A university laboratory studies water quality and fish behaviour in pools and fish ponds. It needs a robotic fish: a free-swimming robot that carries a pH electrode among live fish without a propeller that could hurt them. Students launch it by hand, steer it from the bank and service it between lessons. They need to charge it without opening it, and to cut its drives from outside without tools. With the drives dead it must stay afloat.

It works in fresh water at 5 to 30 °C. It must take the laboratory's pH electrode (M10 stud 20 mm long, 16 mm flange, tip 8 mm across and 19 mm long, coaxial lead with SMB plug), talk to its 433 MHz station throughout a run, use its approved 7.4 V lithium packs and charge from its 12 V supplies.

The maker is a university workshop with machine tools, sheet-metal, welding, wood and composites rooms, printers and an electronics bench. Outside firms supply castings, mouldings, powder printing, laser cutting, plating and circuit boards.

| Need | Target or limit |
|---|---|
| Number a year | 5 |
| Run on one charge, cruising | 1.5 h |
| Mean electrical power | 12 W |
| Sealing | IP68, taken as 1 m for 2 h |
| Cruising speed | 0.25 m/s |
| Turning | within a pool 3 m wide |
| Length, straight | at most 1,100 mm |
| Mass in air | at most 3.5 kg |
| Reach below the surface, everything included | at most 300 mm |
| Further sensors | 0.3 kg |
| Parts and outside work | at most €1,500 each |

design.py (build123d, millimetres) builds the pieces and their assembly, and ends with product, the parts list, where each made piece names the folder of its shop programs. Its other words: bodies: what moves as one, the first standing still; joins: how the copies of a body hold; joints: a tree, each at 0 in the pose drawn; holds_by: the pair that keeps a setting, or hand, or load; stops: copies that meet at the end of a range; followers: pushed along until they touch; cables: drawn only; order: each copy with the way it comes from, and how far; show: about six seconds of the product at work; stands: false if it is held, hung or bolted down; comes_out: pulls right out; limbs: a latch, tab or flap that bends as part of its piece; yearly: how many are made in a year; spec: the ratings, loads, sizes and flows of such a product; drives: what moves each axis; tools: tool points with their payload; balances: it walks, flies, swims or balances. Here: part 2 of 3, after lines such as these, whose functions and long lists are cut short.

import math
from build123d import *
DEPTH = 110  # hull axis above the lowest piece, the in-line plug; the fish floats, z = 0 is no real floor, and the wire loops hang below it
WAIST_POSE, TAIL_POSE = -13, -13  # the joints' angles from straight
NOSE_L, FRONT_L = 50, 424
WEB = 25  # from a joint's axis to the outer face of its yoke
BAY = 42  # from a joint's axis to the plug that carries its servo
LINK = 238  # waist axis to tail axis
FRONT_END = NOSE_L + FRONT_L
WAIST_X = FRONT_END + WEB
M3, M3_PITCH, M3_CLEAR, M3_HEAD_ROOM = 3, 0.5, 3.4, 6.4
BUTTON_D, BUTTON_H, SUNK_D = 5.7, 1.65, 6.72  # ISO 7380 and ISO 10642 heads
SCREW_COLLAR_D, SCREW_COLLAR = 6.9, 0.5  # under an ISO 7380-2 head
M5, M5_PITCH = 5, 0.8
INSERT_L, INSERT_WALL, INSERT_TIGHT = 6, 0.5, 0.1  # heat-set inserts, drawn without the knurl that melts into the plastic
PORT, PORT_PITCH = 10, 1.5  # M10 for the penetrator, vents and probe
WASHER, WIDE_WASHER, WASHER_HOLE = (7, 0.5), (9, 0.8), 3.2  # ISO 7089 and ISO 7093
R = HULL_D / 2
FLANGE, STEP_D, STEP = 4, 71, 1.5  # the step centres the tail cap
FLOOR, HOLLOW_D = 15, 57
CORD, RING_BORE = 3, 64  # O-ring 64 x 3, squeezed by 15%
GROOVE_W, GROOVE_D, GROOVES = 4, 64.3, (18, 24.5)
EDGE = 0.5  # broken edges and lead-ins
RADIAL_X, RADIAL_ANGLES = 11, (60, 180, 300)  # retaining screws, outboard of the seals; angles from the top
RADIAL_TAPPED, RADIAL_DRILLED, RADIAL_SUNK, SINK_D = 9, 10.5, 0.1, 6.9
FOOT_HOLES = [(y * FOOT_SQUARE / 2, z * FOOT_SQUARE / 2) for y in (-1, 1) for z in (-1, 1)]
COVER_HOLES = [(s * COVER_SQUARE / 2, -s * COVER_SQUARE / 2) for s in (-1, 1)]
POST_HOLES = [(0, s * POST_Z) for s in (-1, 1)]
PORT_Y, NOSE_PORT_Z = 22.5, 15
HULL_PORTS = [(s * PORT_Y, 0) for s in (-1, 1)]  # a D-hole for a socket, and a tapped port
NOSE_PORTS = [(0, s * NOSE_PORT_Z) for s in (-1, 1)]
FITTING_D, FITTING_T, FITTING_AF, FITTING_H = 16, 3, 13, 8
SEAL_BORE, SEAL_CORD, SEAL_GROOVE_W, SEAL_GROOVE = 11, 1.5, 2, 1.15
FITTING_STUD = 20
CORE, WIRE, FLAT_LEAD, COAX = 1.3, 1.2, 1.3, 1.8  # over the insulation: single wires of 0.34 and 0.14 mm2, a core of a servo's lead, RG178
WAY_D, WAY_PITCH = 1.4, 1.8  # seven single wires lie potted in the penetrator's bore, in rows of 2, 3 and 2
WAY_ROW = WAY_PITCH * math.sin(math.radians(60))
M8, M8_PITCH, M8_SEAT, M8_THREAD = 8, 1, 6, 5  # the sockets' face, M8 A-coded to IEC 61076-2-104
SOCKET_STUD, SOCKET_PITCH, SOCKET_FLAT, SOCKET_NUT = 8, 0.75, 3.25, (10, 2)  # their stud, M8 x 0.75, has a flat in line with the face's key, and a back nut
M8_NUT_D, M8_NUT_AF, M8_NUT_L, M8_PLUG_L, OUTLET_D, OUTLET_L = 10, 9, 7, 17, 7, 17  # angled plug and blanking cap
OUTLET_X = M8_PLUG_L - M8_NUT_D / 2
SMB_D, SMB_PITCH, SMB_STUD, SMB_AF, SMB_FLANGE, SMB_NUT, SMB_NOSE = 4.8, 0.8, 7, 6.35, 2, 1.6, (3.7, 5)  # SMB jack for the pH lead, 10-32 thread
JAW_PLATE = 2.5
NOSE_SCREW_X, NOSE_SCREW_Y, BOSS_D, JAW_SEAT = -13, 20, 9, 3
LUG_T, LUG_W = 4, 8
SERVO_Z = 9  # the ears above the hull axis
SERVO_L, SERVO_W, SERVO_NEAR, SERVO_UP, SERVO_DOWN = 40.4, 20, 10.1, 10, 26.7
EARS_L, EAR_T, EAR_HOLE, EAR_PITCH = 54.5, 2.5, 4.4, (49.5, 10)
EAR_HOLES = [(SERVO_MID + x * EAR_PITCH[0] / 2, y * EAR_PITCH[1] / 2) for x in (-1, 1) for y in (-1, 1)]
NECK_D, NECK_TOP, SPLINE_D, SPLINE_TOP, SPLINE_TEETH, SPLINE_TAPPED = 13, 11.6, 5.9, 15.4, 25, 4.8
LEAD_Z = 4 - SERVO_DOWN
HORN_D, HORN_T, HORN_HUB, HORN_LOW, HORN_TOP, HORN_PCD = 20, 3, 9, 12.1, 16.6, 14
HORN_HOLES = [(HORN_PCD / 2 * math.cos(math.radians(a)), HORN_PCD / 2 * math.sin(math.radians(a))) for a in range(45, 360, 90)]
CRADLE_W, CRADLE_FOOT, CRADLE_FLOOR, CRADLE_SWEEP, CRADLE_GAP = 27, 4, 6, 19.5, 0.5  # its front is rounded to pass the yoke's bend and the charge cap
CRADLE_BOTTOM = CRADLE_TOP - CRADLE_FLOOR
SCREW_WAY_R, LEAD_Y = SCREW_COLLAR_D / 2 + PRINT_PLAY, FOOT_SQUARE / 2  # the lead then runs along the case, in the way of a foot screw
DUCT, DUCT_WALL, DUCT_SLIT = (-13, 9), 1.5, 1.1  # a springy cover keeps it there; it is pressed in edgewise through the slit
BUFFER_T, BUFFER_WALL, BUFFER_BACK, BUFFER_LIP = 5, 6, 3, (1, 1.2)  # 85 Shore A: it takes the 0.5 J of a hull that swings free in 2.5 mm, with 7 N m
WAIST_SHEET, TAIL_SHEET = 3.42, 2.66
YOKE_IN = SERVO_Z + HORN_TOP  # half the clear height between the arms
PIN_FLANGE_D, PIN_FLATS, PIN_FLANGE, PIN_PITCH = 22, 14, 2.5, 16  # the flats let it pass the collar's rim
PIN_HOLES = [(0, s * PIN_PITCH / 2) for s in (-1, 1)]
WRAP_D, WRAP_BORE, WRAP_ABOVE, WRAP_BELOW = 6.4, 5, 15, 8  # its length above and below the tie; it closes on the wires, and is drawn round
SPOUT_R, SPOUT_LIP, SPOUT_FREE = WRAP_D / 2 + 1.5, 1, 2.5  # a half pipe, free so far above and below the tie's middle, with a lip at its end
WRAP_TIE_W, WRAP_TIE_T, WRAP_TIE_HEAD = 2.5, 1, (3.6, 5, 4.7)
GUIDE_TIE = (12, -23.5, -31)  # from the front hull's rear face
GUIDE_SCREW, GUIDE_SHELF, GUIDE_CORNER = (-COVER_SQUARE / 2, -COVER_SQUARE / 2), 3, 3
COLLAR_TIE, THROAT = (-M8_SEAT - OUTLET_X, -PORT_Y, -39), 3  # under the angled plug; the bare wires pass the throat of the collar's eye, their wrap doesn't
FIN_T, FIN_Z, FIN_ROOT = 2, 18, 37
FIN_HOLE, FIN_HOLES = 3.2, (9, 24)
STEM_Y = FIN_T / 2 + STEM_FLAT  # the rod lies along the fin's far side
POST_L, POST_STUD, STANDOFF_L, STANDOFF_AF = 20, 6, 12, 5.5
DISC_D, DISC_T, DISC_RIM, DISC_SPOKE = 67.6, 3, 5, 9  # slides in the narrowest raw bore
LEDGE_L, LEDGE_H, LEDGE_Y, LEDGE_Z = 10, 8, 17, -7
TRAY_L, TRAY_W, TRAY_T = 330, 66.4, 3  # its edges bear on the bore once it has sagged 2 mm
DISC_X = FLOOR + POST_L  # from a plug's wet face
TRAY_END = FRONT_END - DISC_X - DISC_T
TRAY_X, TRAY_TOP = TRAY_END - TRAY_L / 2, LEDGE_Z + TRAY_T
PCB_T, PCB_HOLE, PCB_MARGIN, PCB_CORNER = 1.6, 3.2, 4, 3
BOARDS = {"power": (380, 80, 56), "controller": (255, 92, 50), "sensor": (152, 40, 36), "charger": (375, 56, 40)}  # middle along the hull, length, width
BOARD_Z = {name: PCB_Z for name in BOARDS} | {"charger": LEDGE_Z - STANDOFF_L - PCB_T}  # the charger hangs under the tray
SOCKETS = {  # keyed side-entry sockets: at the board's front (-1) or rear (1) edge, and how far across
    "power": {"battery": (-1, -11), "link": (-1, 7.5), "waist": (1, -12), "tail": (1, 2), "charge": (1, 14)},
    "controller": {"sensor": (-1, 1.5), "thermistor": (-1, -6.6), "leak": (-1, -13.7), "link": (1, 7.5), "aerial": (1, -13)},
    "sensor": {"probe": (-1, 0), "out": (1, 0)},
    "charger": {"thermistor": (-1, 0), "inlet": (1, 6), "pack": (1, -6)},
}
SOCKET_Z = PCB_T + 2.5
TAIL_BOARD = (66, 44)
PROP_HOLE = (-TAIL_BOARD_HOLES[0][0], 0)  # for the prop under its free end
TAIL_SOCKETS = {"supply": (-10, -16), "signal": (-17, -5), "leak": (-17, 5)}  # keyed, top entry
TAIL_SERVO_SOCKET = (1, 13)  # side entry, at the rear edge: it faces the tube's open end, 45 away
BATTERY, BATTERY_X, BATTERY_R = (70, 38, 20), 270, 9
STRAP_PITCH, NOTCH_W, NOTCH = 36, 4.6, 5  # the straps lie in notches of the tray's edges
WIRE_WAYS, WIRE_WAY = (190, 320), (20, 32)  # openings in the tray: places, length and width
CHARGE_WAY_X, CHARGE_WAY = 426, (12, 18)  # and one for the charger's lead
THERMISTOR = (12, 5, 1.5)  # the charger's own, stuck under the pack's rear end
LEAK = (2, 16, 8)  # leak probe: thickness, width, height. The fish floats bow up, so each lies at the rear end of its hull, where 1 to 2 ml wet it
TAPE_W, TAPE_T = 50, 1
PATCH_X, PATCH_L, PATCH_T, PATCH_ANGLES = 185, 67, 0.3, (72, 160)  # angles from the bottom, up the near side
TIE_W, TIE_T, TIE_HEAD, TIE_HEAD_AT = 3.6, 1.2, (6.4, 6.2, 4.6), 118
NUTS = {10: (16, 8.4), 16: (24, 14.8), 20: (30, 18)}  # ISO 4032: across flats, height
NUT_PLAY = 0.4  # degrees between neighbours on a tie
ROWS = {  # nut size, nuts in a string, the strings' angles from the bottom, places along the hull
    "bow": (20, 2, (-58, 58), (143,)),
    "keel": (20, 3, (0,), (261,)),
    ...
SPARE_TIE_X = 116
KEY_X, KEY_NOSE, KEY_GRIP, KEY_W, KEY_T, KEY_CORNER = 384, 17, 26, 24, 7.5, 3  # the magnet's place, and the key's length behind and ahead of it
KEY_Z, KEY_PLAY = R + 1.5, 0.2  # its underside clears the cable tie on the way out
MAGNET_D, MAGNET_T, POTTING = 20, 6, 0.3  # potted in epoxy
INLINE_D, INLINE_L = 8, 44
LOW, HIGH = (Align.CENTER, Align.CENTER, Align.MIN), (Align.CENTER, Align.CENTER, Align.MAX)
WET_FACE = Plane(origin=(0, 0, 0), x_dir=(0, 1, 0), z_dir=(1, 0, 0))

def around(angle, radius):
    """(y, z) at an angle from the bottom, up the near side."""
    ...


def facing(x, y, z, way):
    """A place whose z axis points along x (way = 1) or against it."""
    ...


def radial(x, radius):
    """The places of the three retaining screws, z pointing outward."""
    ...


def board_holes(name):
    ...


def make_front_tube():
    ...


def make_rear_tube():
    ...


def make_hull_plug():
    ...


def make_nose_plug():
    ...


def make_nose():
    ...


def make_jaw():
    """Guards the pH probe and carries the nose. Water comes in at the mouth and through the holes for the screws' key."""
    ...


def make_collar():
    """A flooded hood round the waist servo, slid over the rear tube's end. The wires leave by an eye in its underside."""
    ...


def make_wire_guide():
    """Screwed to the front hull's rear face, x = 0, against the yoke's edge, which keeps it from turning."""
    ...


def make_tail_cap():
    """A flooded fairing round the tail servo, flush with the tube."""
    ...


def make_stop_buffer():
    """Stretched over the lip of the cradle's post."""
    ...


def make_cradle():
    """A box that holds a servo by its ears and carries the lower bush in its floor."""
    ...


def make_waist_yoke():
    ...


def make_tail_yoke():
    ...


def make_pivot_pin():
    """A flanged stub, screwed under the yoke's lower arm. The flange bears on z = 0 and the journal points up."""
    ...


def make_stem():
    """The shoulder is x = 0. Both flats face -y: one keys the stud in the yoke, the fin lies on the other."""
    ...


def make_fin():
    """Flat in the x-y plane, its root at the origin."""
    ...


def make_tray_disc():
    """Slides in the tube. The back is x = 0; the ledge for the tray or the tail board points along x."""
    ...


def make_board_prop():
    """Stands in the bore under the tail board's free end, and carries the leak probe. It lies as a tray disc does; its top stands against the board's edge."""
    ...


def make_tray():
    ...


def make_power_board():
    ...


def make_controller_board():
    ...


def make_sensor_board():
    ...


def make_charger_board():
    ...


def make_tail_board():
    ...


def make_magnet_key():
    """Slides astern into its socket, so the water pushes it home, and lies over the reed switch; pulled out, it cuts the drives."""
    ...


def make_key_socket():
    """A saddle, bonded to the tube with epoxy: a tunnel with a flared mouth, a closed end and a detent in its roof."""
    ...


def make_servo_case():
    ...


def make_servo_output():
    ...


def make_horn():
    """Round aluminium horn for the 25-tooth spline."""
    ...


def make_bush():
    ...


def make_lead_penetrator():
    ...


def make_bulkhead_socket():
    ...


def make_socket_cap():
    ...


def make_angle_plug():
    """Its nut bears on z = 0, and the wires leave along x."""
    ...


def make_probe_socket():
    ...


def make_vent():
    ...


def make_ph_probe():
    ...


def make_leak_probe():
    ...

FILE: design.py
def make_thermistor():
    with BuildPart() as part:
        with BuildSketch():
            RectangleRounded(*THERMISTOR[:2], 1)
        extrude(amount=-THERMISTOR[2])
    return part.part


def make_battery():
    with BuildPart() as part:
        Box(*BATTERY, align=HIGH)
        fillet(part.edges().filter_by(Axis.X), BATTERY_R)
    return part.part


def make_battery_strap():
    edge, y, z = TRAY_W / 2 - NOTCH, BATTERY[1] / 2 - BATTERY_R, BATTERY_R - BATTERY[2]
    turn = math.atan2(-z, edge - y) - math.acos(BATTERY_R / math.hypot(z, edge - y))
    touch = (y + BATTERY_R * math.cos(turn), z + BATTERY_R * math.sin(turn))
    with BuildPart() as part:
        with BuildSketch(WET_FACE) as loop:
            with BuildLine():
                Polyline((0, TRAY_T), (edge, TRAY_T), (edge, 0), touch)
                RadiusArc(touch, (y, -BATTERY[2]), BATTERY_R)
                Line((y, -BATTERY[2]), (0, -BATTERY[2]))
                mirror(about=Plane.YZ)
            make_face()
            inside = loop.sketch_local
            offset(amount=TIE_T)
            add(inside, mode=Mode.SUBTRACT)
        extrude(amount=TIE_W / 2, both=True)
        with Locations((0, 0, TRAY_T)):
            Box(TIE_HEAD[1], TIE_HEAD[0], TIE_HEAD[2], align=LOW)
    return part.part


def nut_angles(row):
    size, count, middles, _ = ROWS[row]
    pitch = 2 * math.degrees(math.atan(NUTS[size][1] / 2 / R)) + NUT_PLAY
    return [middle + (k - (count - 1) / 2) * pitch for middle in middles for k in range(count)]


def make_tie(row=None):
    """A cable tie drawn taut round the tube and through the bores of a row of nuts."""
    corners = []
    if row:
        flats, height = NUTS[size := ROWS[row][0]]
        seat = R + flats / 2 - math.sqrt(size ** 2 - TIE_W ** 2) / 2
        corners = [(a + s * math.degrees(math.atan2(height / 2, seat)), math.hypot(height / 2, seat)) for a in nut_angles(row) for s in (-1, 1)]
    with BuildPart() as part:
        with BuildSketch(WET_FACE) as loop:
            if corners:
                with BuildLine():
                    for (a, ra), (b, rb) in zip(corners, [*corners[1:], (corners[0][0] + 360, corners[0][1])]):
                        lands, leaves = a + math.degrees(math.acos(R / ra)), b - math.degrees(math.acos(R / rb))
                        if leaves > lands:
                            Line(around(a, ra), around(lands, R))
                            ThreePointArc(around(lands, R), around((lands + leaves) / 2, R), around(leaves, R))
                            Line(around(leaves, R), around(b, rb))
                        else:
                            Line(around(a, ra), around(b, rb))
                make_face()
            else:
                Circle(R)
            inside = loop.sketch_local
            offset(amount=TIE_T)
            add(inside, mode=Mode.SUBTRACT)
        extrude(amount=TIE_W / 2, both=True)
        with Locations(Rot(180 - TIE_HEAD_AT, 0, 0) * Pos(0, 0, R + 0.1)):
            Box(TIE_HEAD[1], TIE_HEAD[0], TIE_HEAD[2], align=LOW)
    return part.part


def make_wire_wrap():
    with BuildPart() as part:
        with BuildSketch(Plane.XY.offset(-WRAP_BELOW)):
            Circle(WRAP_D / 2)
            Circle(WRAP_BORE / 2, mode=Mode.SUBTRACT)
        extrude(amount=WRAP_BELOW + WRAP_ABOVE)
    return part.part


def make_wrap_tie():
    """Drawn taut round a spout and the wrap that lies in it."""
    turn = math.acos(WRAP_D / 2 / SPOUT_R)
    x, y = -WRAP_D / 2 * math.sin(turn), WRAP_D / 2 * math.cos(turn)
    with BuildPart() as part:
        with BuildSketch() as loop:
            with BuildLine():
                ThreePointArc((0, -SPOUT_R), (SPOUT_R, 0), (0, SPOUT_R))
                Line((0, SPOUT_R), (x, y))
                ThreePointArc((x, y), (-WRAP_D / 2, 0), (x, -y))
                Line((x, -y), (0, -SPOUT_R))
            make_face()
            inside = loop.sketch_local
            offset(amount=WRAP_TIE_T)
            add(inside, mode=Mode.SUBTRACT)
        extrude(amount=WRAP_TIE_W / 2, both=True)
        with Locations((SPOUT_R + 0.1, 0, 0)):
            Box(*WRAP_TIE_HEAD, align=(Align.MIN, Align.CENTER, Align.CENTER))
    return part.part


def make_tape_band():
    with BuildPart() as part:
        with BuildSketch(WET_FACE):
            Circle(R + TAPE_T)
            Circle(R + 0.02, mode=Mode.SUBTRACT)
        extrude(amount=TAPE_W)
    return part.part


def make_patch():
    with BuildPart() as part:
        with BuildSketch(WET_FACE):
            with BuildLine():
                low, high = PATCH_ANGLES
                for radius in (R + 0.02, R + PATCH_T):
                    ThreePointArc(around(low, radius), around((low + high) / 2, radius), around(high, radius))
                for angle in PATCH_ANGLES:
                    Line(around(angle, R + 0.02), around(angle, R + PATCH_T))
            make_face()
        extrude(amount=PATCH_L, dir=(1, 0, 0))
    return part.part


def make_inline_plug():
    with BuildPart() as part:
        Cylinder(INLINE_D / 2 - 0.5, INLINE_L)
        chamfer(part.edges().filter_by(GeomType.CIRCLE), 1)
        Cylinder(INLINE_D / 2, INLINE_L / 4)
    return part.part


def make_magnet():
    with BuildPart() as part:
        Cylinder(MAGNET_D / 2, MAGNET_T, align=LOW)
    return part.part


def make_o_ring(bore, cord):
    with BuildPart() as part:
        Torus((bore + cord) / 2, cord / 2)
    return part.part


def make_button_screw(length):
    with BuildPart() as part:
        with BuildSketch(Plane.XZ):
            with BuildLine():
                Polyline((1.15, BUTTON_H), (0, BUTTON_H), (0, -length), (1.15, -length), (M3 / 2, 0.35 - length), (M3 / 2, 0), (BUTTON_D / 2, 0), (BUTTON_D / 2, 0.25))
                RadiusArc((BUTTON_D / 2, 0.25), (1.15, BUTTON_H), -3)
            make_face()
        revolve(axis=Axis.Z)
        with BuildSketch(Plane.XY.offset(BUTTON_H)):
            RegularPolygon(1, 6, major_radius=False)
        extrude(amount=-1.1, mode=Mode.SUBTRACT)
    return part.part


def make_collar_screw(length):
    with BuildPart() as part:
        add(make_button_screw(length))
        Cylinder(SCREW_COLLAR_D / 2, SCREW_COLLAR, align=LOW)
    return part.part


def make_sunk_screw(length):
    with BuildPart() as part:
        Cylinder(M3 / 2, length, align=HIGH)
        chamfer(part.edges().sort_by(Axis.Z)[0], 0.3)
        Cone(M3 / 2, SUNK_D / 2, (SUNK_D - M3) / 2, align=HIGH)
        with BuildSketch():
            RegularPolygon(1, 6, major_radius=False)
        extrude(amount=-1.1, mode=Mode.SUBTRACT)
    return part.part


def make_nut(size, flats, height):
    with BuildPart() as part:
        corner = flats / math.sqrt(3)
        cut = (corner - flats / 2) * 0.8
        with BuildSketch(Plane.XZ):
            Polygon((size / 2, 0), (flats / 2 - 0.05, 0), (corner + 0.05, cut), (corner + 0.05, height - cut), (flats / 2 - 0.05, height), (size / 2, height), align=None)
        revolve(axis=Axis.Z)
        with BuildSketch():
            RegularPolygon(corner, 6)
        extrude(amount=height, mode=Mode.INTERSECT)
    return part.part


def make_lock_nut():
    with BuildPart() as part:
        add(make_nut(M5, 8, 4.7))
        with Locations((0, 0, 4.7)):
            Cone(3.75, 3.2, 1.5, align=LOW)
        Hole(M5 / 2)
    return part.part


def make_washer(d, thickness):
    with BuildPart() as part:
        Cylinder(d / 2, thickness, align=LOW)
        Hole(WASHER_HOLE / 2)
    return part.part


def make_insert():
    with BuildPart() as part:
        Cylinder(M3 / 2 + INSERT_WALL, INSERT_L, align=HIGH)
        Hole(M3 / 2)
    return part.part


def make_standoff(length, stud=0):
    with BuildPart() as part:
        with BuildSketch():
            RegularPolygon(STANDOFF_AF / 2, 6, major_radius=False, rotation=30)
        extrude(amount=length)
        with Locations((0, 0, length)):
            Hole(M3 / 2, stud or length)
        if stud:
            Cylinder(M3 / 2, stud, align=HIGH)
    return part.part


# ======== Places
FRONT = Pos(0, 0, DEPTH)
REAR = FRONT * Pos(WAIST_X, 0, 0) * Rot(0, 0, WAIST_POSE)
TAIL = REAR * Pos(LINK, 0, 0) * Rot(0, 0, TAIL_POSE)
BACKWARD, UPSIDE_DOWN = Rot(0, 0, 180), Rot(180, 0, 0)
NOSE_PLUG, WAIST_PLUG = FRONT * Pos(NOSE_L, 0, 0), FRONT * Pos(FRONT_END, 0, 0) * BACKWARD
COLLAR_PLUG, TAIL_PLUG = REAR * Pos(BAY, 0, 0), REAR * Pos(LINK - BAY, 0, 0) * BACKWARD
PLUGS = [NOSE_PLUG, WAIST_PLUG, COLLAR_PLUG, TAIL_PLUG]
SERVOS = [REAR * BACKWARD * Pos(0, 0, SERVO_Z), REAR * Pos(LINK, 0, SERVO_Z)]
YOKES = [FRONT * Pos(WAIST_X, 0, 0) * BACKWARD, TAIL]
SHEETS = (WAIST_SHEET, TAIL_SHEET)
HORNS = [place * Pos(0, 0, SERVO_Z) for place in YOKES]
PINS = [place * Pos(0, 0, -YOKE_IN - sheet) for place, sheet in zip(YOKES, SHEETS)]
KEY = FRONT * Pos(KEY_X, 0, 0)
DISCS = [WAIST_PLUG * Pos(DISC_X, 0, 0), FRONT * Pos(TRAY_END - TRAY_L - DISC_T, 0, 0), COLLAR_PLUG * Pos(DISC_X, 0, 0)]
LEDGES = [[disc * Pos(DISC_T + LEDGE_L / 2, s * LEDGE_Y, LEDGE_Z) for s in (-1, 1)] for disc in DISCS]
PCBS = {name: FRONT * Pos(x, 0, BOARD_Z[name]) for name, (x, _, _) in BOARDS.items()}
PCBS["tail"] = DISCS[2] * Pos(DISC_T + EDGE + TAIL_BOARD[0] / 2, 0, LEDGE_Z)
PROP = PCBS["tail"] * Pos(TAIL_BOARD[0] / 2 + EDGE + DISC_T, 0, -LEDGE_Z) * BACKWARD
PROP_LEDGE = PCBS["tail"] * Pos(*PROP_HOLE, 0)
GUIDE = FRONT * Pos(FRONT_END, 0, 0)
CLAMPS = [GUIDE * Pos(GUIDE_TIE) * BACKWARD, COLLAR_PLUG * Pos(COLLAR_TIE)]
STANDOFFS = [PCBS[name] * Pos(x, y, -STANDOFF_L) for name in BOARDS if name != "charger" for x, y in board_holes(name)]
STANDOFFS += [PCBS["charger"] * Pos(x, y, PCB_T + STANDOFF_L) * UPSIDE_DOWN for x, y in board_holes("charger")]
FIN = TAIL * Pos(FIN_ROOT, FIN_T / 2, FIN_Z) * Rot(90, 0, 0)
NOSE_BOSSES = [NOSE_PLUG * Pos(NOSE_SCREW_X, s * NOSE_SCREW_Y, 0) * UPSIDE_DOWN for s in (-1, 1)]


def on_face(plug_place, points, stand_off=0):
    """Places on a plug's wet face, z pointing out into the water."""
    return [plug_place * facing(-stand_off, y, z, -1) for y, z in points]


def nut_places(row, hull):
    flats, height = NUTS[ROWS[row][0]]
    return [hull * Pos(x, 0, 0) * Rot(a, 0, 0) * Pos(0, height / 2, -R - flats / 2) * Rot(90, 0, 0) for x in ROWS[row][3] for a in nut_angles(row)]


PENETRATOR, CHARGE = on_face(WAIST_PLUG, HULL_PORTS[::-1])
BULKHEADS = [CHARGE, *on_face(COLLAR_PLUG, HULL_PORTS[:1]), *on_face(TAIL_PLUG, HULL_PORTS[:1])]
ANGLE_PLUGS = [place * Pos(0, 0, M8_SEAT) * BACKWARD for place in BULKHEADS[1:]]
VENTS = on_face(NOSE_PLUG, NOSE_PORTS[1:]) + on_face(COLLAR_PLUG, HULL_PORTS[1:]) + on_face(TAIL_PLUG, HULL_PORTS[1:])
PROBE, = on_face(NOSE_PLUG, NOSE_PORTS[:1])
INLINE = REAR * Pos(-3, -24, -88.7) * Rot(0, 22, 0)

if __name__ == "__main__":
    hull_plug, cradle, pin, disc = make_hull_plug(), make_cradle(), make_pivot_pin(), make_tray_disc()
    case, output, horn, bush = make_servo_case(), make_servo_output(), make_horn(), make_bush()
    screw = {length: make_button_screw(length) for length in (5, 6, 8, 10)}
    sunk, washer, wide_washer, insert, collar_screw = make_sunk_screw(10), make_washer(*WASHER), make_washer(*WIDE_WASHER), make_insert(), make_collar_screw(10)
    hull_ring, face_ring = make_o_ring(RING_BORE, CORD), make_o_ring(SEAL_BORE, SEAL_CORD)
    bulkhead_socket, vent, leak, strap, tape = make_bulkhead_socket(), make_vent(), make_leak_probe(), make_battery_strap(), make_tape_band()
    post, standoff, buffer, angle_plug = make_standoff(POST_L, POST_STUD), make_standoff(STANDOFF_L), make_stop_buffer(), make_angle_plug()
    socket_nut, wrap, wrap_tie = make_nut(SOCKET_STUD, *SOCKET_NUT), make_wire_wrap(), make_wrap_tie()
    nut, tie = {size: make_nut(size, *NUTS[size]) for size in NUTS}, {row: make_tie(row) for row in ROWS}
    assembly = Compound(children=[
        NOSE_PLUG * Pos(FLANGE, 0, 0) * make_front_tube(),  # Front tube-1
        COLLAR_PLUG * Pos(FLANGE, 0, 0) * make_rear_tube(),  # Rear tube-1
        NOSE_PLUG * make_nose_plug(),  # Nose plug-1
        *[place * hull_plug for place in PLUGS[1:]],  # Hull plug
        *[place * facing(x + GROOVE_W / 2, 0, 0, 1) * hull_ring for place in PLUGS for x in GROOVES],  # Hull O-ring
        *[place * spot * sunk for place in PLUGS for spot in radial(RADIAL_X, R - RADIAL_SUNK)],  # Plug screw
        *[place * insert for end in PLUGS[1:] for place in on_face(end, FOOT_HOLES)],  # Foot insert
        PENETRATOR * make_lead_penetrator(),  # Lead penetrator-1
        *[place * bulkhead_socket for place in BULKHEADS],  # Bulkhead socket
        *[place * Pos(0, 0, -FLOOR) * UPSIDE_DOWN * socket_nut for place in BULKHEADS],  # Socket nut
        CHARGE * Pos(0, 0, M8_SEAT) * make_socket_cap(),  # Charge cap-1
        *[place * angle_plug for place in ANGLE_PLUGS],  # Angle plug
        *[place * vent for place in VENTS],  # Vent plug
        PROBE * make_ph_probe(),  # pH probe-1
        *[place * Pos(0, 0, SEAL_GROOVE / 2) * face_ring for place in [PENETRATOR, *BULKHEADS, *VENTS, PROBE]],  # Face O-ring
        NOSE_PLUG * make_jaw(),  # Jaw-1
        NOSE_PLUG * make_nose(),  # Nose-1
        *[place * screw[10] for place in on_face(NOSE_PLUG, FOOT_HOLES, JAW_PLATE)],  # Jaw screw
        *[place * insert for place in NOSE_BOSSES],  # Nose insert
        *[place * Pos(0, 0, JAW_SEAT) * screw[8] for place in NOSE_BOSSES],  # Nose screw
        COLLAR_PLUG * make_collar(),  # Collar-1
        TAIL_PLUG * make_tail_cap(),  # Tail cap-1
        *[place * screw[10] for end in PLUGS[2:] for place in on_face(end, COVER_HOLES, LUG_T)],  # Cover screw
        *[place * cradle for place in SERVOS],  # Servo cradle
        *[place * collar_screw for end in PLUGS[2:] for place in on_face(end, FOOT_HOLES, CRADLE_FOOT)],  # Cradle screw
        *[place * Pos(x, y, 0) * insert for place in SERVOS for x, y in EAR_HOLES],  # Cradle insert
        *[place * Pos(0, 0, CRADLE_BOTTOM - BUFFER_T) * buffer for place in SERVOS],  # Stop buffer
        SERVOS[0] * case,  # Waist servo case-1
        HORNS[0] * output,  # Waist servo output-1
        SERVOS[1] * case,  # Tail servo case-1
        HORNS[1] * output,  # Tail servo output-1
        *[place * Pos(x, y, EAR_T) * washer for place in SERVOS for x, y in EAR_HOLES],  # Servo washer
        *[place * Pos(x, y, EAR_T + WASHER[1]) * screw[8] for place in SERVOS for x, y in EAR_HOLES],  # Servo screw
        *[place * horn for place in HORNS],  # Servo horn
        *[place * Pos(0, 0, HORN_TOP) * screw[5] for place in HORNS],  # Spline screw
        YOKES[0] * make_waist_yoke(),  # Waist yoke-1
        YOKES[1] * make_tail_yoke(),  # Tail yoke-1
        *[place * screw[10] for place in on_face(WAIST_PLUG, FOOT_HOLES, WAIST_SHEET)],  # Yoke screw
        GUIDE * make_wire_guide(),  # Wire guide-1
        GUIDE * facing(LUG_T, *GUIDE_SCREW, 1) * screw[10],  # Guide screw-1
        *[place * wrap for place in CLAMPS],  # Wire wrap
        *[place * wrap_tie for place in CLAMPS],  # Wrap tie
        *[place * Pos(x, y, YOKE_IN + sheet) * screw[6] for place, sheet in zip(YOKES, SHEETS) for x, y in HORN_HOLES],  # Horn screw
        *[place * Pos(0, 0, CRADLE_BOTTOM) * UPSIDE_DOWN * bush for place in SERVOS],  # Pivot bush
        *[place * pin for place in PINS],  # Pivot pin
        *[place * Pos(x, y, -PIN_FLANGE) * UPSIDE_DOWN * screw[6] for place in PINS for x, y in PIN_HOLES],  # Pin screw
        TAIL * Pos(WEB, STEM_Y, FIN_Z) * make_stem(),  # Stem-1
        TAIL * facing(WEB - TAIL_SHEET, STEM_Y, FIN_Z, -1) * Rot(0, 0, 90) * make_lock_nut(),  # Stem nut-1
        FIN * make_fin(),  # Fin-1
        *[FIN * Pos(x, 0, FIN_T) * wide_washer for x in FIN_HOLES],  # Fin washer
        *[FIN * Pos(x, 0, FIN_T + WIDE_WASHER[1]) * screw[6] for x in FIN_HOLES],  # Fin screw
        *[end * facing(FLOOR, y, z, 1) * post for end in PLUGS[1:3] for y, z in POST_HOLES],  # Tray post
        *[place * disc for place in DISCS],  # Tray disc
        *[place * facing(DISC_T, y, z, 1) * screw[8] for place in DISCS[::2] for y, z in POST_HOLES],  # Disc screw
        *[place * insert for pair in LEDGES for place in pair],  # Disc insert
        PROP * make_board_prop(),  # Board prop-1
        PROP_LEDGE * insert,  # Prop insert-1
        *[place * Pos(DISC_T, 0, 0) * leak for place in (DISCS[0], PROP)],  # Leak probe
        DISCS[1] * facing(0, 0, 0, -1) * make_probe_socket(),  # Probe socket-1
        DISCS[1] * facing(DISC_T, 0, 0, 1) * make_nut(SMB_D, SMB_AF, SMB_NUT),  # Probe socket nut-1
        FRONT * Pos(TRAY_X, 0, LEDGE_Z) * make_tray(),  # Tray-1
        *[place * Pos(0, 0, TRAY_T) * screw[8] for pair in LEDGES[:2] for place in pair],  # Tray screw
        *[place * standoff for place in STANDOFFS],  # Standoff
        *[place * Pos(0, 0, -TRAY_T) * UPSIDE_DOWN * screw[8] for place in STANDOFFS],  # Standoff screw
        PCBS["power"] * make_power_board(),  # Power board-1
        PCBS["controller"] * make_controller_board(),  # Controller board-1
        PCBS["sensor"] * make_sensor_board(),  # Sensor board-1
        PCBS["charger"] * make_charger_board(),  # Charger board-1
        PCBS["tail"] * make_tail_board(),  # Tail board-1
        *[place * Pos(0, 0, PCB_T) * screw[6] for place in [spot * Pos(0, 0, STANDOFF_L) for spot in STANDOFFS] + LEDGES[2] + [PROP_LEDGE]],  # Board screw
        FRONT * Pos(BATTERY_X, 0, LEDGE_Z) * make_battery(),  # Battery-1
        FRONT * Pos(BATTERY_X + (BATTERY[0] - THERMISTOR[0]) / 2, 0, LEDGE_Z - BATTERY[2]) * make_thermistor(),  # Charge thermistor-1
        *[FRONT * Pos(BATTERY_X + s * STRAP_PITCH / 2, 0, LEDGE_Z) * strap for s in (-1, 1)],  # Battery strap
        *[place * Pos(STEP, 0, 0) * tape for place in PLUGS[:2]],  # Tape band
        FRONT * Pos(PATCH_X, 0, 0) * make_patch(),  # Film patch-1
        KEY * make_key_socket(),  # Key socket-1
        KEY * make_magnet_key(),  # Magnet key-1
        KEY * Pos(0, 0, KEY_Z + POTTING) * make_magnet(),  # Magnet-1
        *[place * nut[20] for place in nut_places("bow", FRONT) + nut_places("keel", FRONT) + nut_places("belly", FRONT)],  # Large ballast nut
        *[place * nut[16] for place in nut_places("key", FRONT)],  # Medium ballast nut
        *[place * nut[10] for place in nut_places("trim", FRONT) + nut_places("stern", REAR)],  # Small ballast nut
        *[FRONT * Pos(x, 0, 0) * tie["bow"] for x in ROWS["bow"][3]],  # Bow tie
        *[FRONT * Pos(x, 0, 0) * tie["keel"] for x in ROWS["keel"][3]],  # Keel tie
        *[FRONT * Pos(x, 0, 0) * tie["belly"] for x in ROWS["belly"][3]],  # Belly tie
        *[FRONT * Pos(x, 0, 0) * tie["trim"] for x in ROWS["trim"][3]],  # Trim tie
        *[FRONT * Pos(x, 0, 0) * tie["key"] for x in ROWS["key"][3]],  # Key tie
        *[REAR * Pos(x, 0, 0) * tie["stern"] for x in ROWS["stern"][3]],  # Stern tie
        REAR * Pos(SPARE_TIE_X, 0, 0) * make_tie(),  # Spare tie-1
        INLINE * make_inline_plug(),  # In-line plug-1
    ])


# ======== The product
# Screws in metal threads go in with medium threadlocker, those that bear on nylon with 0.25 N m; the O-rings with silicone grease.
def named(piece, *numbers):
    return [f"{piece}-{n}" for n in numbers]


def run(piece, first, last):
    return named(piece, *range(first, last + 1))


def at(place, x=0, y=0, z=0):
    return [round(v, 3) for v in (place * Pos(x, y, z)).position]


def way(place, x=0, y=0, z=0):
    return [round(v, 5) for v in (place * Pos(x, y, z)).position - place.position]


def thread(male, d, pitch, start, end):
    return {"male": male, "d": d, "pitch": pitch, "from": list(start), "to": list(end)}


def made(folder, material, finish):
    return {"folder": folder, "material": material, "finish": finish}


def stainless(size):
    return {"bought": size, "material": "stainless steel 316", "finish": "stainless steel"}


def bulkhead(name, grams, material="aluminium 6061-T6", finish="black anodised aluminium", stud=(PORT, PORT_PITCH), threads=()):
    return {"bought": name, "material": material, "finish": finish, "grams": grams, "threads": [thread(True, *stud, (0, 0, 0), (0, 0, -FITTING_STUD)), *threads]}


def m8_part(name, grams, material):
    return {"bought": name, "material": material, "finish": "black plastic", "grams": grams, "threads": [thread(False, M8, M8_PITCH, (0, 0, 0), (0, 0, M8_THREAD + 1))]}


def servo(joint, name, grams):
    return {f"{joint} servo case": {"bought": name, "material": "pa6, glass-filled", "finish": "black plastic", "grams": grams},
            f"{joint} servo output": {"bought": name, "material": "stainless steel 303", "finish": "stainless steel", "grams": 1.2,
                                      "threads": [thread(False, M3, M3_PITCH, (0, 0, SPLINE_TOP), (0, 0, SPLINE_TOP - SPLINE_TAPPED))]}}


def cable_tie(length, grams, use):
    return {"bought": f"cable tie 3.6 x {length}, nylon, 180 N, {use}", "material": "pa66", "finish": "#c9d4d4 plastic", "grams": grams, "flexible": True}


HULL_GREY = "#8a9c9e plastic"
PIECES = {
    "Front tube": made("front_tube", "PVC", HULL_GREY),
    "Rear tube": made("rear_tube", "PVC", HULL_GREY),
    "Nose plug": made("nose_plug", "acetal (POM)", "#56696c plastic"),
    "Hull plug": made("hull_plug", "acetal (POM)", "#56696c plastic"),
    "Nose": made("nose", "PA12", "#3a4c55 paint"),
    "Jaw": made("jaw", "PA12", "white plastic"),
    "Collar": made("collar", "PA12", "#7d9692 paint"),
    "Tail cap": made("tail_cap", "PA12", "#8a9c9e paint"),
    "Servo cradle": made("servo_cradle", "PA12", "black plastic"),
    "Waist yoke": made("waist_yoke", "aluminium 5052-H32", "aluminium"),
    "Tail yoke": made("tail_yoke", "aluminium 5052-H32", "black anodised aluminium"),
    "Pivot pin": made("pivot_pin", "stainless steel 316", "stainless steel"),
    "Stem": made("stem", "stainless steel 316", "stainless steel"),
    "Fin": made("fin", "PP", "#1488b4 plastic"),
    "Tray": made("tray", "acetal (POM)", "white plastic"),
    "Tray disc": made("tray_disc", "PA12", "white plastic"),
    "Board prop": made("board_prop", "PA12", "white plastic"),
    "Wire guide": made("wire_guide", "PA12", "black plastic"),
    "Magnet key": made("magnet_key", "PA12", "#f0624d paint"),
    "Key socket": made("key_socket", "PA12", "#f0624d paint"),
    "Stop buffer": made("stop_buffer", "rubber EPDM", "black rubber"),
    "Power board": made("power_board", "FR4", "green plastic"),
    "Controller board": made("controller_board", "FR4", "green plastic"),
    "Sensor board": made("sensor_board", "FR4", "green plastic"),
    "Charger board": made("charger_board", "FR4", "green plastic"),
    "Tail board": made("tail_board", "FR4", "green plastic"),
    **servo("Waist", "waterproof hobby servo standard 65 g, digital, metal gears, 3.2 N m at 7.4 V, stall 4 A, IP68", 63.8),
    **servo("Tail", "waterproof hobby servo standard 55 g, metal gears, 1 N m at 6 V, stall 2 A, IP68", 53.8),
    "Servo horn": {"bought": "round servo horn 25T, 20 mm, four M3 holes", "material": "aluminium 6061-T6", "finish": "#8c1622 paint", "grams": 2.3,
                   "threads": [thread(False, M3, M3_PITCH, (x, y, HORN_TOP), (x, y, HORN_TOP - HORN_T)) for x, y in HORN_HOLES]},
    "Pivot bush": {"bought": "flanged plain bush 6 x 8 x 6, flange 12, acetal, for use under water", "material": "acetal (POM)", "finish": "dark grey plastic", "grams": 0.27},
    "Hull O-ring": {"bought": "ORING 64x3", "material": "rubber NBR"},
    "Face O-ring": {"bought": "ORING 11x1.5", "material": "rubber NBR"},
    "Lead penetrator": bulkhead("potted cable penetrator M10 x 20, bore 5.5, for seven single wires, IP68", 6.2),  # drawn with its epoxy
    "Bulkhead socket": bulkhead("bulkhead connector, stud M8 x 0.75 x 20 with a flat, face M8 A, 4 poles, keyed, 4 A, potted single wires, IP68", 5.5,
                                stud=(SOCKET_STUD, SOCKET_PITCH), threads=[thread(True, M8, M8_PITCH, (0, 0, M8_SEAT), (0, 0, M8_SEAT + M8_THREAD))]),
    "Socket nut": {"bought": "thin panel nut M8x0.75, hexagon 10, 2 thick, brass", "material": "brass", "finish": "nickel", "grams": 0.7,
                   "threads": [thread(False, SOCKET_STUD, SOCKET_PITCH, (0, 0, 0), (0, 0, SOCKET_NUT[1]))]},
    "Angle plug": m8_part("angled cable plug M8 A, 4 poles, keyed, 4 A, with coupling nut 9 across flats, potted on its wires, IP68", 3.5, "brass contacts and nut in a moulded body"),
    "Charge cap": m8_part("screw cap M8 x 1 with seal, knurled, IP68", 0.6, "acetal (POM)"),
    "Probe socket": {"bought": "SMB bulkhead jack with nut and 80 mm of coaxial lead", "material": "brass", "finish": "gold", "grams": 1.8,
                     "threads": [thread(True, SMB_D, SMB_PITCH, (0, 0, 0), (0, 0, -SMB_STUD))]},
    "Probe socket nut": {"bought": "thin nut 10-32, brass, gold plated", "material": "brass", "finish": "gold", "grams": 0.2, "threads": [thread(False, SMB_D, SMB_PITCH, (0, 0, 0), (0, 0, SMB_NUT))]},
    "Vent plug": bulkhead("pressure relief and vent plug M10 x 20, opens at 0.7 bar, IP68", 7),
    "pH probe": bulkhead("pH electrode with reference, bulkhead M10 x 20, IP68, coaxial lead 0.2 m with SMB plug", 6.5, "PPSU", "#2b5fa8 plastic"),
    "Leak probe": {"bought": "leak sensor, sponge tip, self-adhesive, two leads", "material": "FR4", "finish": "#d8c060 plastic", "grams": 0.5},
    "Battery": {"bought": "lithium-ion pack 2S 18650, 7.4 V 3000 mAh, 15 A, with balancing protection board and thermistor, XT30 lead", "material": "lithium-ion cells in PVC sleeve", "finish": "#2a62c9 plastic", "grams": 105},

    "Charge thermistor": {"bought": "NTC thermistor 10 k, B 4300, film, self-adhesive, two leads", "material": "PET", "finish": "#c98a2c plastic", "grams": 0.2},
    "Wire wrap": {"bought": "spiral wrap 6.4 mm, polyethylene, black", "material": "HDPE", "finish": "black plastic", "grams": 0.3, "flexible": True},
    "Wrap tie": {"bought": "cable tie 2.5 x 100, nylon, 80 N", "material": "pa66", "finish": "black plastic", "grams": 0.2, "flexible": True},
    "Battery strap": cable_tie(200, 1, "round the battery"),
    "Tape band": {"bought": "waterproof PVC tape 50 mm, silver, four turns", "material": "PVC", "finish": "#9fb0b2 plastic", "grams": 11, "flexible": True},
    "Film patch": {"bought": "self-adhesive PVC film 0.3 mm, blue", "material": "PVC", "finish": "#3a9be0 plastic", "grams": 1.7, "flexible": True},
    "Magnet": {"bought": "MAGNET 20x6"},
    "In-line plug": {"bought": "in-line plug and socket, 3 poles, keyed, 5 A, IP68", "material": "PVC", "finish": "black plastic", "grams": 4},
    "Large ballast nut": {**stainless("ISO4032 M20"), "grams": 73},  # with their threads, which aren't drawn
    "Medium ballast nut": {**stainless("ISO4032 M16"), "grams": 38},
    "Small ballast nut": {**stainless("ISO4032 M10"), "grams": 10.5},
    **{f"{row.title()} tie": cable_tie(370, 1.4, f"through the {row} nuts") for row in ROWS},
    "Spare tie": cable_tie(370, 1.4, "for trim nuts"),
    "Tray post": {"bought": "male-female hexagon standoff M3 x 20 + 6, 5.5 across flats, aluminium", "material": "aluminium 6061-T6", "finish": "aluminium", "grams": 1.4,
                  "threads": [thread(True, M3, M3_PITCH, (0, 0, 0), (0, 0, -POST_STUD)), thread(False, M3, M3_PITCH, (0, 0, POST_L), (0, 0, POST_L - POST_STUD))]},
    "Standoff": {"bought": "hexagon standoff M3 x 12, female-female, 5.5 across flats, aluminium", "material": "aluminium 6061-T6", "finish": "aluminium", "grams": 0.67,
                 "threads": [thread(False, M3, M3_PITCH, (0, 0, z), (0, 0, STANDOFF_L / 2)) for z in (0, STANDOFF_L)]},
    **{f"{use} insert": {"bought": "INSERT M3x6"} for use in ("Nose", "Cradle", "Disc", "Prop", "Foot")},
    "Cradle screw": {**stainless("button head socket screw with collar M3 x 10, ISO 7380-2"), "grams": 0.85, "threads": [thread(True, M3, M3_PITCH, (0, 0, 0), (0, 0, -10))]},
    "Plug screw": stainless("ISO10642 M3x10"),
    **{f"{use} screw": stainless(f"ISO7380 M3x{length}") for length, uses in
       {5: ("Spline",), 6: ("Horn", "Pin", "Fin", "Board"), 8: ("Nose", "Servo", "Disc", "Tray", "Standoff"), 10: ("Jaw", "Yoke", "Cover", "Guide")}.items() for use in uses},
    "Servo washer": stainless("ISO7089 M3"),
    "Fin washer": {**stainless("large or penny washer ISO7093 M3, 9 x 0.8, stainless"), "grams": 0.35},
    "Stem nut": stainless("ISO7040 M5"),
}
TRIM_NUTS, STERN_NUTS = len(nut_places("trim", FRONT)), len(nut_places("stern", REAR))
# The in-line plug hangs on its wires, and is counted with the rear hull
REAR_BODY = ["Rear tube-1", *run("Hull plug", 2, 3), *run("Hull O-ring", 5, 8), *run("Plug screw", 7, 12), *run("Bulkhead socket", 2, 3), *run("Angle plug", 1, 2), *run("Vent plug", 2, 3),
             *named("Face O-ring", 3, 4, 6, 7), "Collar-1", "Tail cap-1", *run("Cover screw", 1, 4), *run("Servo cradle", 1, 2), *run("Cradle screw", 1, 8),
             *run("Cradle insert", 1, 8), *run("Foot insert", 5, 12), *run("Stop buffer", 1, 2), "Waist servo case-1", "Tail servo case-1", *run("Servo washer", 1, 8), *run("Servo screw", 1, 8), *run("Pivot bush", 1, 2),
             *run("Tray post", 3, 4), "Tray disc-3", *run("Disc screw", 3, 4), *run("Disc insert", 5, 6), "Leak probe-2", "Tail board-1", *run("Board screw", 17, 19),
             "Board prop-1", "Prop insert-1", *run("Socket nut", 2, 3), "Wire wrap-2", "Wrap tie-2",
             *run("Small ballast nut", TRIM_NUTS + 1, TRIM_NUTS + STERN_NUTS), *run("Stern tie", 1, 4), "Spare tie-1", "In-line plug-1"]
TAIL_BODY = ["Tail servo output-1", "Servo horn-2", "Spline screw-2", "Tail yoke-1", *run("Horn screw", 5, 8), "Pivot pin-2", *run("Pin screw", 3, 4), "Stem-1", "Stem nut-1", "Fin-1",
             *run("Fin washer", 1, 2), *run("Fin screw", 1, 2)]

# Each tie with the nuts that are threaded on it
STRINGS, counts = [], {size: 0 for size in NUTS}
for row, (size, _, _, places) in ROWS.items():
    for k in range(len(places)):
        first, counts[size] = counts[size] + 1, counts[size] + len(nut_angles(row))
        STRINGS.append((row, f"{row.title()} tie-{k + 1}", run({10: "Small", 16: "Medium", 20: "Large"}[size] + " ballast nut", first, counts[size])))

JOINS = [
    # The inserts are set hot, and hold by their knurls
    *[[insert, "Nose-1", "press"] for insert in run("Nose insert", 1, 2)],
    *[[f"Cradle insert-{k + 1}", f"Servo cradle-{k // 4 + 1}", "press"] for k in range(8)],
    *[[f"Disc insert-{k + 1}", f"Tray disc-{k // 2 + 1}", "press"] for k in range(6)],
    ["Prop insert-1", "Board prop-1", "press"],
    *[[f"Foot insert-{k + 1}", f"Hull plug-{k // 4 + 1}", "press"] for k in range(12)],
    *[[f"Pivot bush-{k}", f"Servo cradle-{k}", "press"] for k in (1, 2)],
    ["Leak probe-1", "Tray disc-1", "glue"], ["Leak probe-2", "Board prop-1", "glue"], ["Charge thermistor-1", "Battery-1", "glue"], ["Magnet-1", "Magnet key-1", "glue"],
    *[[f"Wrap tie-{k}", held, "tie"] for k, holder in ((1, "Wire guide-1"), (2, "Collar-1")) for held in (holder, f"Wire wrap-{k}")],
    *[[film, "Front tube-1", "glue"] for film in ("Tape band-1", "Tape band-2", "Film patch-1")], ["Key socket-1", "Front tube-1", "glue"],
    *[[strap, held, "tie"] for strap in run("Battery strap", 1, 2) for held in ("Battery-1", "Tray-1")],
    *[[tie, held, "tie"] for row, tie, nuts in STRINGS for held in ["Rear tube-1" if row == "stern" else "Front tube-1", *nuts]],
    ["Spare tie-1", "Rear tube-1", "tie"],
]


# ======== Order of assembly
def put(copies, place=FRONT, toward=(0, 0, 1), travel=30):
    return {"put": [copies] if isinstance(copies, str) else copies, "from": way(place, *toward), "travel": travel}


def group(name, first, *steps):
    return {"group": name, "steps": [{"put": [first]}, *steps]}


AHEAD, ASTERN, UP, DOWN = (-1, 0, 0), (1, 0, 0), (0, 0, 1), (0, 0, -1)


def plug_steps(k, rings, fittings):
    """Inserts, seals and fittings of the k-th plug."""
    place = PLUGS[k]
    inserts = [put(run("Foot insert", 4 * k - 3, 4 * k), place, AHEAD)] if k else []
    nut = [put(f"Socket nut-{k}", place, ASTERN)] if k else []
    return [*inserts, put(f"Hull O-ring-{2 * k + 1}", place, ASTERN), put(f"Hull O-ring-{2 * k + 2}", place, ASTERN), put(named("Face O-ring", *rings), place, AHEAD), put(fittings, place, AHEAD), *nut]


def clamp_steps(k):
    """The k-th wrap is wound on under its spout, pushed up and tied."""
    return [put(f"Wire wrap-{k}", toward=DOWN), {"put": [f"Wrap tie-{k}"], "in_place": "tied"}]


def plug_screws(k):
    return [put(f"Plug screw-{3 * k + n + 1}", PLUGS[k] * spot) for n, spot in enumerate(radial(0, R))]


def cradle_steps(k):
    """Cradle and servo of the k-th joint, on its plug."""
    place, four, joint = PLUGS[k + 1], (4 * k - 3, 4 * k), ("Waist", "Tail")[k - 1]
    return [put(f"@cradle {k}", place, AHEAD), put(run("Cradle screw", *four), place, AHEAD, 80), put([f"{joint} servo case-1", f"{joint} servo output-1"], travel=60),
            put(run("Servo washer", *four), travel=40), put(run("Servo screw", *four), travel=40)]


# The wires are potted in the fittings and get their inner plug housings once these are screwed in. The plug that closes a hull is wired last, by one straight
# push through the tube's mouth: the pH lead on the jack of the front disc, the tail servo's on the rear edge of the tail board.
# The sockets' back nuts take 0.6 N m. Both angled plugs are mated and tightened to 0.4 N m in the open, before their covers go on. For that the rear hull lies beside
# the finished front hull, and the collar hangs on the plug's wires; the servo's lead goes through it too, and all seven are laid into its eye. The hulls part the same way.
# The hulls stay shut to charge: unscrew the charge cap beside the waist yoke. Firmware is loaded over the controller module's WiFi.
ORDER = [
    *[group(f"cradle {k}", f"Servo cradle-{k}", put(run("Cradle insert", 4 * k - 3, 4 * k)), put(f"Pivot bush-{k}", toward=DOWN), put(f"Stop buffer-{k}", toward=DOWN)) for k in (1, 2)],
    group("disc 1", "Tray disc-1", put(run("Disc insert", 1, 2), travel=50), put("Leak probe-1", toward=AHEAD)),
    group("disc 2", "Tray disc-2", put(run("Disc insert", 3, 4), travel=50), put("Probe socket-1", toward=AHEAD), put("Probe socket nut-1", toward=ASTERN)),
    group("disc 3", "Tray disc-3", put(run("Disc insert", 5, 6), travel=50)),
    group("prop", "Board prop-1", put("Prop insert-1"), put("Leak probe-2", REAR, AHEAD)),
    group("tray", "Tray-1", put(run("Standoff", 1, 12)), put(run("Standoff screw", 1, 12), toward=DOWN),
          put(run("Standoff", 13, 16), toward=DOWN), put(run("Standoff screw", 13, 16)), put("Charger board-1", toward=DOWN), put(run("Board screw", 13, 16), toward=DOWN),
          put("Battery-1", toward=DOWN), {"put": run("Battery strap", 1, 2), "in_place": "tied"}, put("Charge thermistor-1", toward=DOWN),
          put(["Power board-1", "Controller board-1", "Sensor board-1"]), put(run("Board screw", 1, 12)),
          put("@disc 2", toward=AHEAD), put(run("Tray screw", 3, 4), travel=50)),
    group("front core", "Hull plug-1", *plug_steps(1, (1, 2), ["Lead penetrator-1", "Bulkhead socket-1"]), put("Charge cap-1", toward=ASTERN), put(run("Tray post", 1, 2), toward=AHEAD), put("@disc 1", toward=AHEAD),
          put(run("Disc screw", 1, 2), toward=AHEAD), put("@tray", toward=AHEAD, travel=40), put(run("Tray screw", 1, 2), travel=50),
          put("Waist yoke-1", toward=ASTERN), put(run("Yoke screw", 1, 4), toward=ASTERN, travel=60),
          put("Wire guide-1", toward=(0, -1, 0)), put("Guide screw-1", toward=ASTERN), *clamp_steps(1)),
    group("nose plug", "Nose plug-1", *plug_steps(0, (5, 8), ["Vent plug-1", "pH probe-1"])),
    group("nose", "Nose-1", put(run("Nose insert", 1, 2), toward=DOWN)),
    group("key", "Magnet key-1", put("Magnet-1", toward=DOWN)),
    group("collar end", "Hull plug-2", *plug_steps(2, (3, 6), ["Bulkhead socket-2", "Vent plug-2"]), put(run("Tray post", 3, 4), REAR, ASTERN), put("@disc 3", REAR, ASTERN),
          put(run("Disc screw", 3, 4), REAR, ASTERN), put("Tail board-1", REAR, ASTERN), put(run("Board screw", 17, 18), travel=50),
          put("@prop", toward=DOWN), put("Board screw-19"), *cradle_steps(1)),
    group("tail end", "Hull plug-3", *plug_steps(3, (4, 7), ["Bulkhead socket-3", "Vent plug-3"]), *cradle_steps(2), put("Angle plug-2", REAR, ASTERN)),
    group("tail", "Tail yoke-1", put("Stem-1", TAIL, ASTERN), put("Stem nut-1", TAIL, AHEAD, 60),
          put("Fin-1", FIN), put(run("Fin washer", 1, 2), FIN), put(run("Fin screw", 1, 2), FIN)),
    {"put": ["Front tube-1"]},
    put("@front core", toward=ASTERN, travel=400), *plug_screws(1),
    put("@nose plug", toward=AHEAD, travel=50), *plug_screws(0),
    *[{"put": [f"Tape band-{k}"], "in_place": "wound"} for k in (1, 2)],
    put("Film patch-1", FRONT, (0, *around(sum(PATCH_ANGLES) / 2, 1))),
    put("Jaw-1", toward=AHEAD, travel=40), put(run("Jaw screw", 1, 4), toward=AHEAD, travel=60), put("@nose", travel=50), put(run("Nose screw", 1, 2), toward=DOWN, travel=50),
    group("rear hull", "Rear tube-1", put("@collar end", REAR, AHEAD, 130), *plug_screws(2), put("@tail end", REAR, ASTERN, 50), *plug_screws(3),
          put("Tail cap-1", REAR, ASTERN, 80), put(run("Cover screw", 3, 4), REAR, ASTERN, 80),
          put("Angle plug-1", REAR, AHEAD, 60), put("Collar-1", REAR, AHEAD, 100), put(run("Cover screw", 1, 2), REAR, AHEAD, 80), *clamp_steps(2),
          put(run("Servo horn", 1, 2), travel=40)),
    put("@rear hull", toward=ASTERN, travel=70), put("Pivot pin-1", toward=DOWN), put(run("Pin screw", 1, 2), toward=DOWN), put(["Spline screw-1", *run("Horn screw", 1, 4)], travel=40),
    put("@tail", TAIL, ASTERN, 70), put("Pivot pin-2", toward=DOWN), put(run("Pin screw", 3, 4), toward=DOWN), put(["Spline screw-2", *run("Horn screw", 5, 8)]),
    put("In-line plug-1", toward=(0, -1, 0)), put("Key socket-1"),
    *[step for row, tie, nuts in STRINGS for step in [*[put(nut, REAR if row == "stern" else FRONT, (0, *around(-a, 1)), 40) for nut, a in zip(nuts, nut_angles(row))],
                                                      {"put": [tie], "in_place": "tied"}]],
    {"put": ["Spare tie-1"], "in_place": "tied"}, put("@key", toward=AHEAD, travel=40),
]


# ======== Cables
def cable(d, finish, *points):
    return {"d": d, "finish": finish, "through": list(points)}


def wires(d, pitch, finishes, *points):
    """Single wires that run side by side, as their pins stand in the plug."""
    across = way(FRONT if points[0][0] == "front" else REAR, 0, pitch, 0)
    return [cable(d, finish, *[[body, [v + (k - (len(finishes) - 1) / 2) * step for v, step in zip(spot, across)], *heading] for body, spot, *heading in points])
            for k, finish in enumerate(finishes)]


def front(x, y, z, *heading):
    return ["front", at(FRONT, x, y, z), *([way(FRONT, *heading)] if heading else [])]


def rear(x, y, z, *heading):
    return ["rear", at(REAR, x, y, z), *([way(REAR, *heading)] if heading else [])]


def socket(name, use, leaving, out=0):
    """A lead's end in a socket on the tray, or a point so far in front of it."""
    (middle, length, _), (edge, y) = BOARDS[name], SOCKETS[name][use]
    return front(middle + edge * (length / 2 - 1 + out), y, BOARD_Z[name] + SOCKET_Z, edge * leaving, 0, 0)


def tail_socket(use, leaving, out=0):
    x, y = TAIL_SOCKETS[use]
    return ["rear", at(PCBS["tail"], x, y, PCB_T + 4 + out), [0, 0, leaving]]


def tail_servo_socket(out, aside):
    return ["rear", at(PCBS["tail"], TAIL_BOARD[0] / 2 - 1 + out, TAIL_SERVO_SOCKET[1] + aside, SOCKET_Z), way(REAR, *AHEAD)]


def through_penetrator(row):
    """A row of wires (-1 the lowest) runs from the rear disc's window through the penetrator, and turns down through the guide's wrap."""
    z, (x, y, tie_z) = row * WAY_ROW, GUIDE_TIE
    return [front(FRONT_END - DISC_X - DISC_T, 1.5 - PORT_Y, 2 * z + 2, 1, -0.2, -0.3), front(FRONT_END - FITTING_STUD - 1, -PORT_Y, z, *ASTERN),
            front(FRONT_END + FITTING_H, -PORT_Y, z, *ASTERN), front(FRONT_END + FITTING_H + WIRE_BEND + z, -PORT_Y, -WIRE_BEND, *DOWN),
            *[front(FRONT_END + x + z, y, tie_z + end, *DOWN) for end in (WRAP_ABOVE, -WRAP_BELOW)]]


def collar_wrap(dx, dy, sense):
    """A wire's way up (1) or down through the wrap in the collar's eye."""
    x, y, z = COLLAR_TIE
    return [rear(BAY + x + dx, y + dy, z + end, 0, 0, sense) for end in (-WRAP_BELOW, WRAP_ABOVE)][::sense]


def into_collar(side):
    """A pair of wires rises through the wrap to the angled plug."""
    dx, dy = side * CORE / 2, -0.75
    return [*collar_wrap(dx, dy, 1), rear(BAY + COLLAR_TIE[0] + dx, dy - PORT_Y, -OUTLET_L, *UP)]


def servo_exit(k, up):
    """A core of a servo's flat lead leaves the case, turns sideways out of the cradle and runs back through its duct."""
    place, middle = SERVOS[k], -LEAD_Y - SERVO_Z
    return [["rear", at(place, x, y, z + up), way(place, dx, dy, 0)] for x, y, z, dx, dy in (
        (SERVO_NEAR, 0, LEAD_Z, 1, 0), (SERVO_NEAR + 4.7, 4.7, LEAD_Z, 0, 1), (SERVO_NEAR + 4.7, 7, LEAD_Z, 0, 1), (DUCT[1], LEAD_Y, middle - EDGE, -1, 0), (DUCT[0], LEAD_Y, middle, -1, 0))]


def coil(point, start, end, radius, angles):
    """A service loop round a hull's axis, so that a plug can be drawn out with its lead still on."""
    sense = math.copysign(1, angles.step)
    return [point(start + (end - start) * k / (len(angles) - 1), *around(a, radius), 0, *around(a + 90 * sense, 1)) for k, a in enumerate(angles)]


def inline_end(end, aside=0):
    return ["rear", at(INLINE, aside, 0, end * INLINE_L / 2), way(INLINE, 0, 0, -end)]


BLACK, RED, PALE, GREY, CORD_GREY = "black rubber", "#a8402f plastic", "#d9d2c0 plastic", "#44595a plastic", "#4f6a6a plastic"
LEAD_LEVEL, BATTERY_Z = SERVO_Z + LEAD_Z, LEDGE_Z - BATTERY[2] / 2
CORES = [(-FLAT_LEAD, "#4a2c20 plastic"), (0, RED), (FLAT_LEAD, "#d98a3a plastic")]  # ground, supply and pulse of a servo's lead
LEAK_TOP = LEAK[2] + 1.5 - DISC_D / 2
BATTERY_Y, THERMISTOR_Y, LEAK_Y = SOCKETS["power"]["battery"][1], SOCKETS["controller"]["thermistor"][1], SOCKETS["controller"]["leak"][1]
PH_PITCH = 2  # signal wires in JST PH plugs
WIRE_BEND = 5.5  # of the penetrator's middle row
PROP_X = BAY + DISC_X + DISC_T + 2 * EDGE + TAIL_BOARD[0]
OUTLET = LINK - BAY + M8_SEAT + OUTLET_X  # of the tail servo's plug

#   VBAT    7.4 V, 15 A: the battery pack, by its XT30 lead to the power board and its 10 A fuse.
#   CHARGE  12 V, 1.2 A from a 24 W plug-in supply: the capped socket at the waist, two wires of 0.34 mm2, charger board "inlet", a 3 A fuse and a diode that keeps the wet pins dead.
#   PACK    8.4 V, 1.47 A: step-down charger on that board, two wires of 0.34 mm2, power board "charge", a 3 A fuse, VBAT. It works with the key in or out, stops
#           after 3 hours, and rests while its own thermistor on the pack (charger board "thermistor") reads under 1 or over 44 C, or is unplugged.
#   VLOGIC  7.4 V, 0.2 A: VBAT behind a small transistor, which the reed switch turns on. The magnet key is the stop: out of its socket, logic and both drives are dead.
#   VSW     7.4 V, 6 A peak: VBAT behind a shunt and the power transistor, which needs both the reed switch and the controller's ENABLE.
#           The controller reads the current, and drops ENABLE on a stall of two seconds, a leak, a hot or flat battery, or a second without radio.
#           Waist servo, 4 A: 5 A fuse, power board "waist", three wires of 0.34 mm2, in-line plug, the servo's flat lead.
#           Tail board, 2 A: 2.5 A fuse, power board "tail", two wires of 0.34 mm2, angled plug and socket in the collar, tail board "supply".
#   +6V     3 A: step-down converter on the tail board. Tail servo, 2 A: the board's rear socket, socket and angled plug in the tail cap, the servo's flat lead.
#   +5V     0.2 A: regulator on the power board, from VLOGIC, by the link cable to the controller module.
#   +3V3    0.1 A: the controller module's regulator; radio, inertial sensor (in the module), pH amplifier, leak and thermistor inputs.
#   Signals: servo pulses, ENABLE, current and voltage go over the link cable; the tail's pulse and the rear leak probe take the thin pair beside the tail's supply.
#   Each servo has its driver and its potentiometer inside; there are no brakes.
CABLES = [
    *wires(2.6, 5, (RED, BLACK), front(BATTERY_X + BATTERY[0] / 2, BATTERY_Y, BATTERY_Z, *ASTERN), front(WIRE_WAYS[1], BATTERY_Y, -3, *UP),
           socket("power", "battery", -1, 5), socket("power", "battery", -1, -9)),
    *wires(WIRE, PH_PITCH, (BLACK, PALE), front(BATTERY_X - BATTERY[0] / 2, THERMISTOR_Y, BATTERY_Z, *AHEAD), front(WIRE_WAYS[0] + 16, THERMISTOR_Y, BATTERY_Z, *AHEAD), front(WIRE_WAYS[0] + 2, THERMISTOR_Y, -3, *UP),
           socket("controller", "thermistor", -1, 5), socket("controller", "thermistor", -1, -3)),
    *wires(WIRE, PH_PITCH, (RED, BLACK, *[PALE] * 6), socket("power", "link", 1, -3), front(WIRE_WAYS[1], SOCKETS["power"]["link"][1], 18, *AHEAD), socket("controller", "link", -1, -3)),
    *wires(WIRE, PH_PITCH, (RED, BLACK, PALE), socket("sensor", "out", 1, -3), front(WIRE_WAYS[0], 1, 17, *ASTERN), socket("controller", "sensor", -1, -3)),
    cable(COAX, BLACK, front(NOSE_L + FITTING_STUD, 0, -NOSE_PORT_Z, *ASTERN), front(NOSE_L + FITTING_STUD + 6, -9, -NOSE_PORT_Z - 2, 0.1, -1, 0),
          *coil(front, NOSE_L + FITTING_STUD + 7, NOSE_L + FITTING_STUD + 13, 20, range(90, 541, 90)), front(NOSE_L + FITTING_STUD + 15, 11, 9, 0.1, -0.3, -1),
          front(TRAY_END - TRAY_L - DISC_T - SMB_FLANGE - SMB_NOSE[1], 0, 0, *ASTERN)),
    cable(COAX, BLACK, front(TRAY_END - TRAY_L - DISC_T + SMB_STUD, 0, 0, *ASTERN), socket("sensor", "probe", -1, 3), socket("sensor", "probe", -1)),
    # front leak probe: along the tray's underside and through the battery's straps
    *wires(WIRE, PH_PITCH, (BLACK, RED), front(TRAY_END - LEAK[0], -4, LEAK_TOP - 2, *AHEAD),
           *[front(x, -BATTERY[1] / 2 - 3, LEDGE_Z - 3, *AHEAD) for x in (BOARDS["charger"][0] + BOARDS["charger"][1] / 2, BATTERY_X - BATTERY[0] / 2 - 10)], front(WIRE_WAYS[0] + 10, LEAK_Y, -14, *AHEAD),
           front(WIRE_WAYS[0], LEAK_Y, -3, *UP), socket("controller", "leak", -1, 5), socket("controller", "leak", -1, -3)),
    # charging: from the socket under the disc's crossbar to the charger, on through the tray to the power board, and the charger's thermistor
    *wires(CORE, WAY_PITCH, (RED, BLACK), socket("charger", "inlet", 1), socket("charger", "inlet", 1, 4), front(TRAY_END, 15, -19, 1, 0.3, 0),
           front(TRAY_END + 11, 20, -9, 0, 0.2, 1), front(FRONT_END - FITTING_STUD, PORT_Y, 0, *ASTERN)),
    *wires(CORE, WAY_PITCH, (RED, BLACK), socket("charger", "pack", 1), socket("charger", "pack", 1, 8), front(CHARGE_WAY_X, 2, LEDGE_Z, 0.4, 0.5, 1),
           front(CHARGE_WAY_X + 4, 10, 5, 0, 0.6, 1), socket("power", "charge", -1, 4), socket("power", "charge", -1)),
    *wires(WIRE, PH_PITCH, (PALE, BLACK), front(BATTERY_X + BATTERY[0] / 2, 0, LEDGE_Z - BATTERY[2] - THERMISTOR[2] / 2, *ASTERN), socket("charger", "thermistor", -1, 6), socket("charger", "thermistor", -1, -3)),
    # waist servo
    *wires(CORE, WAY_PITCH, (BLACK, RED, BLACK), socket("power", "waist", 1, -5), *through_penetrator(0), front(FRONT_END + 2, -28, -55, -1, -0.3, -0.8),
           front(FRONT_END - 20, -27, -75, -0.5, 0, -1), front(FRONT_END - 25, -24, -112, 0.2, 0, -1), front(FRONT_END - 9, -24, -131, *ASTERN), inline_end(-1)),
    *[cable(FLAT_LEAD, finish, *servo_exit(0, up), rear(20.5 + 0.7 * up, -16.5, 0.7 * up - 16, 0.5, -0.6, -0.65), *collar_wrap(up, 1.3, -1),
            rear(15 + 0.6 * up, -21, -57.5 - 0.8 * up, -1, -0.1, -0.7), inline_end(1, up)) for up, finish in CORES],
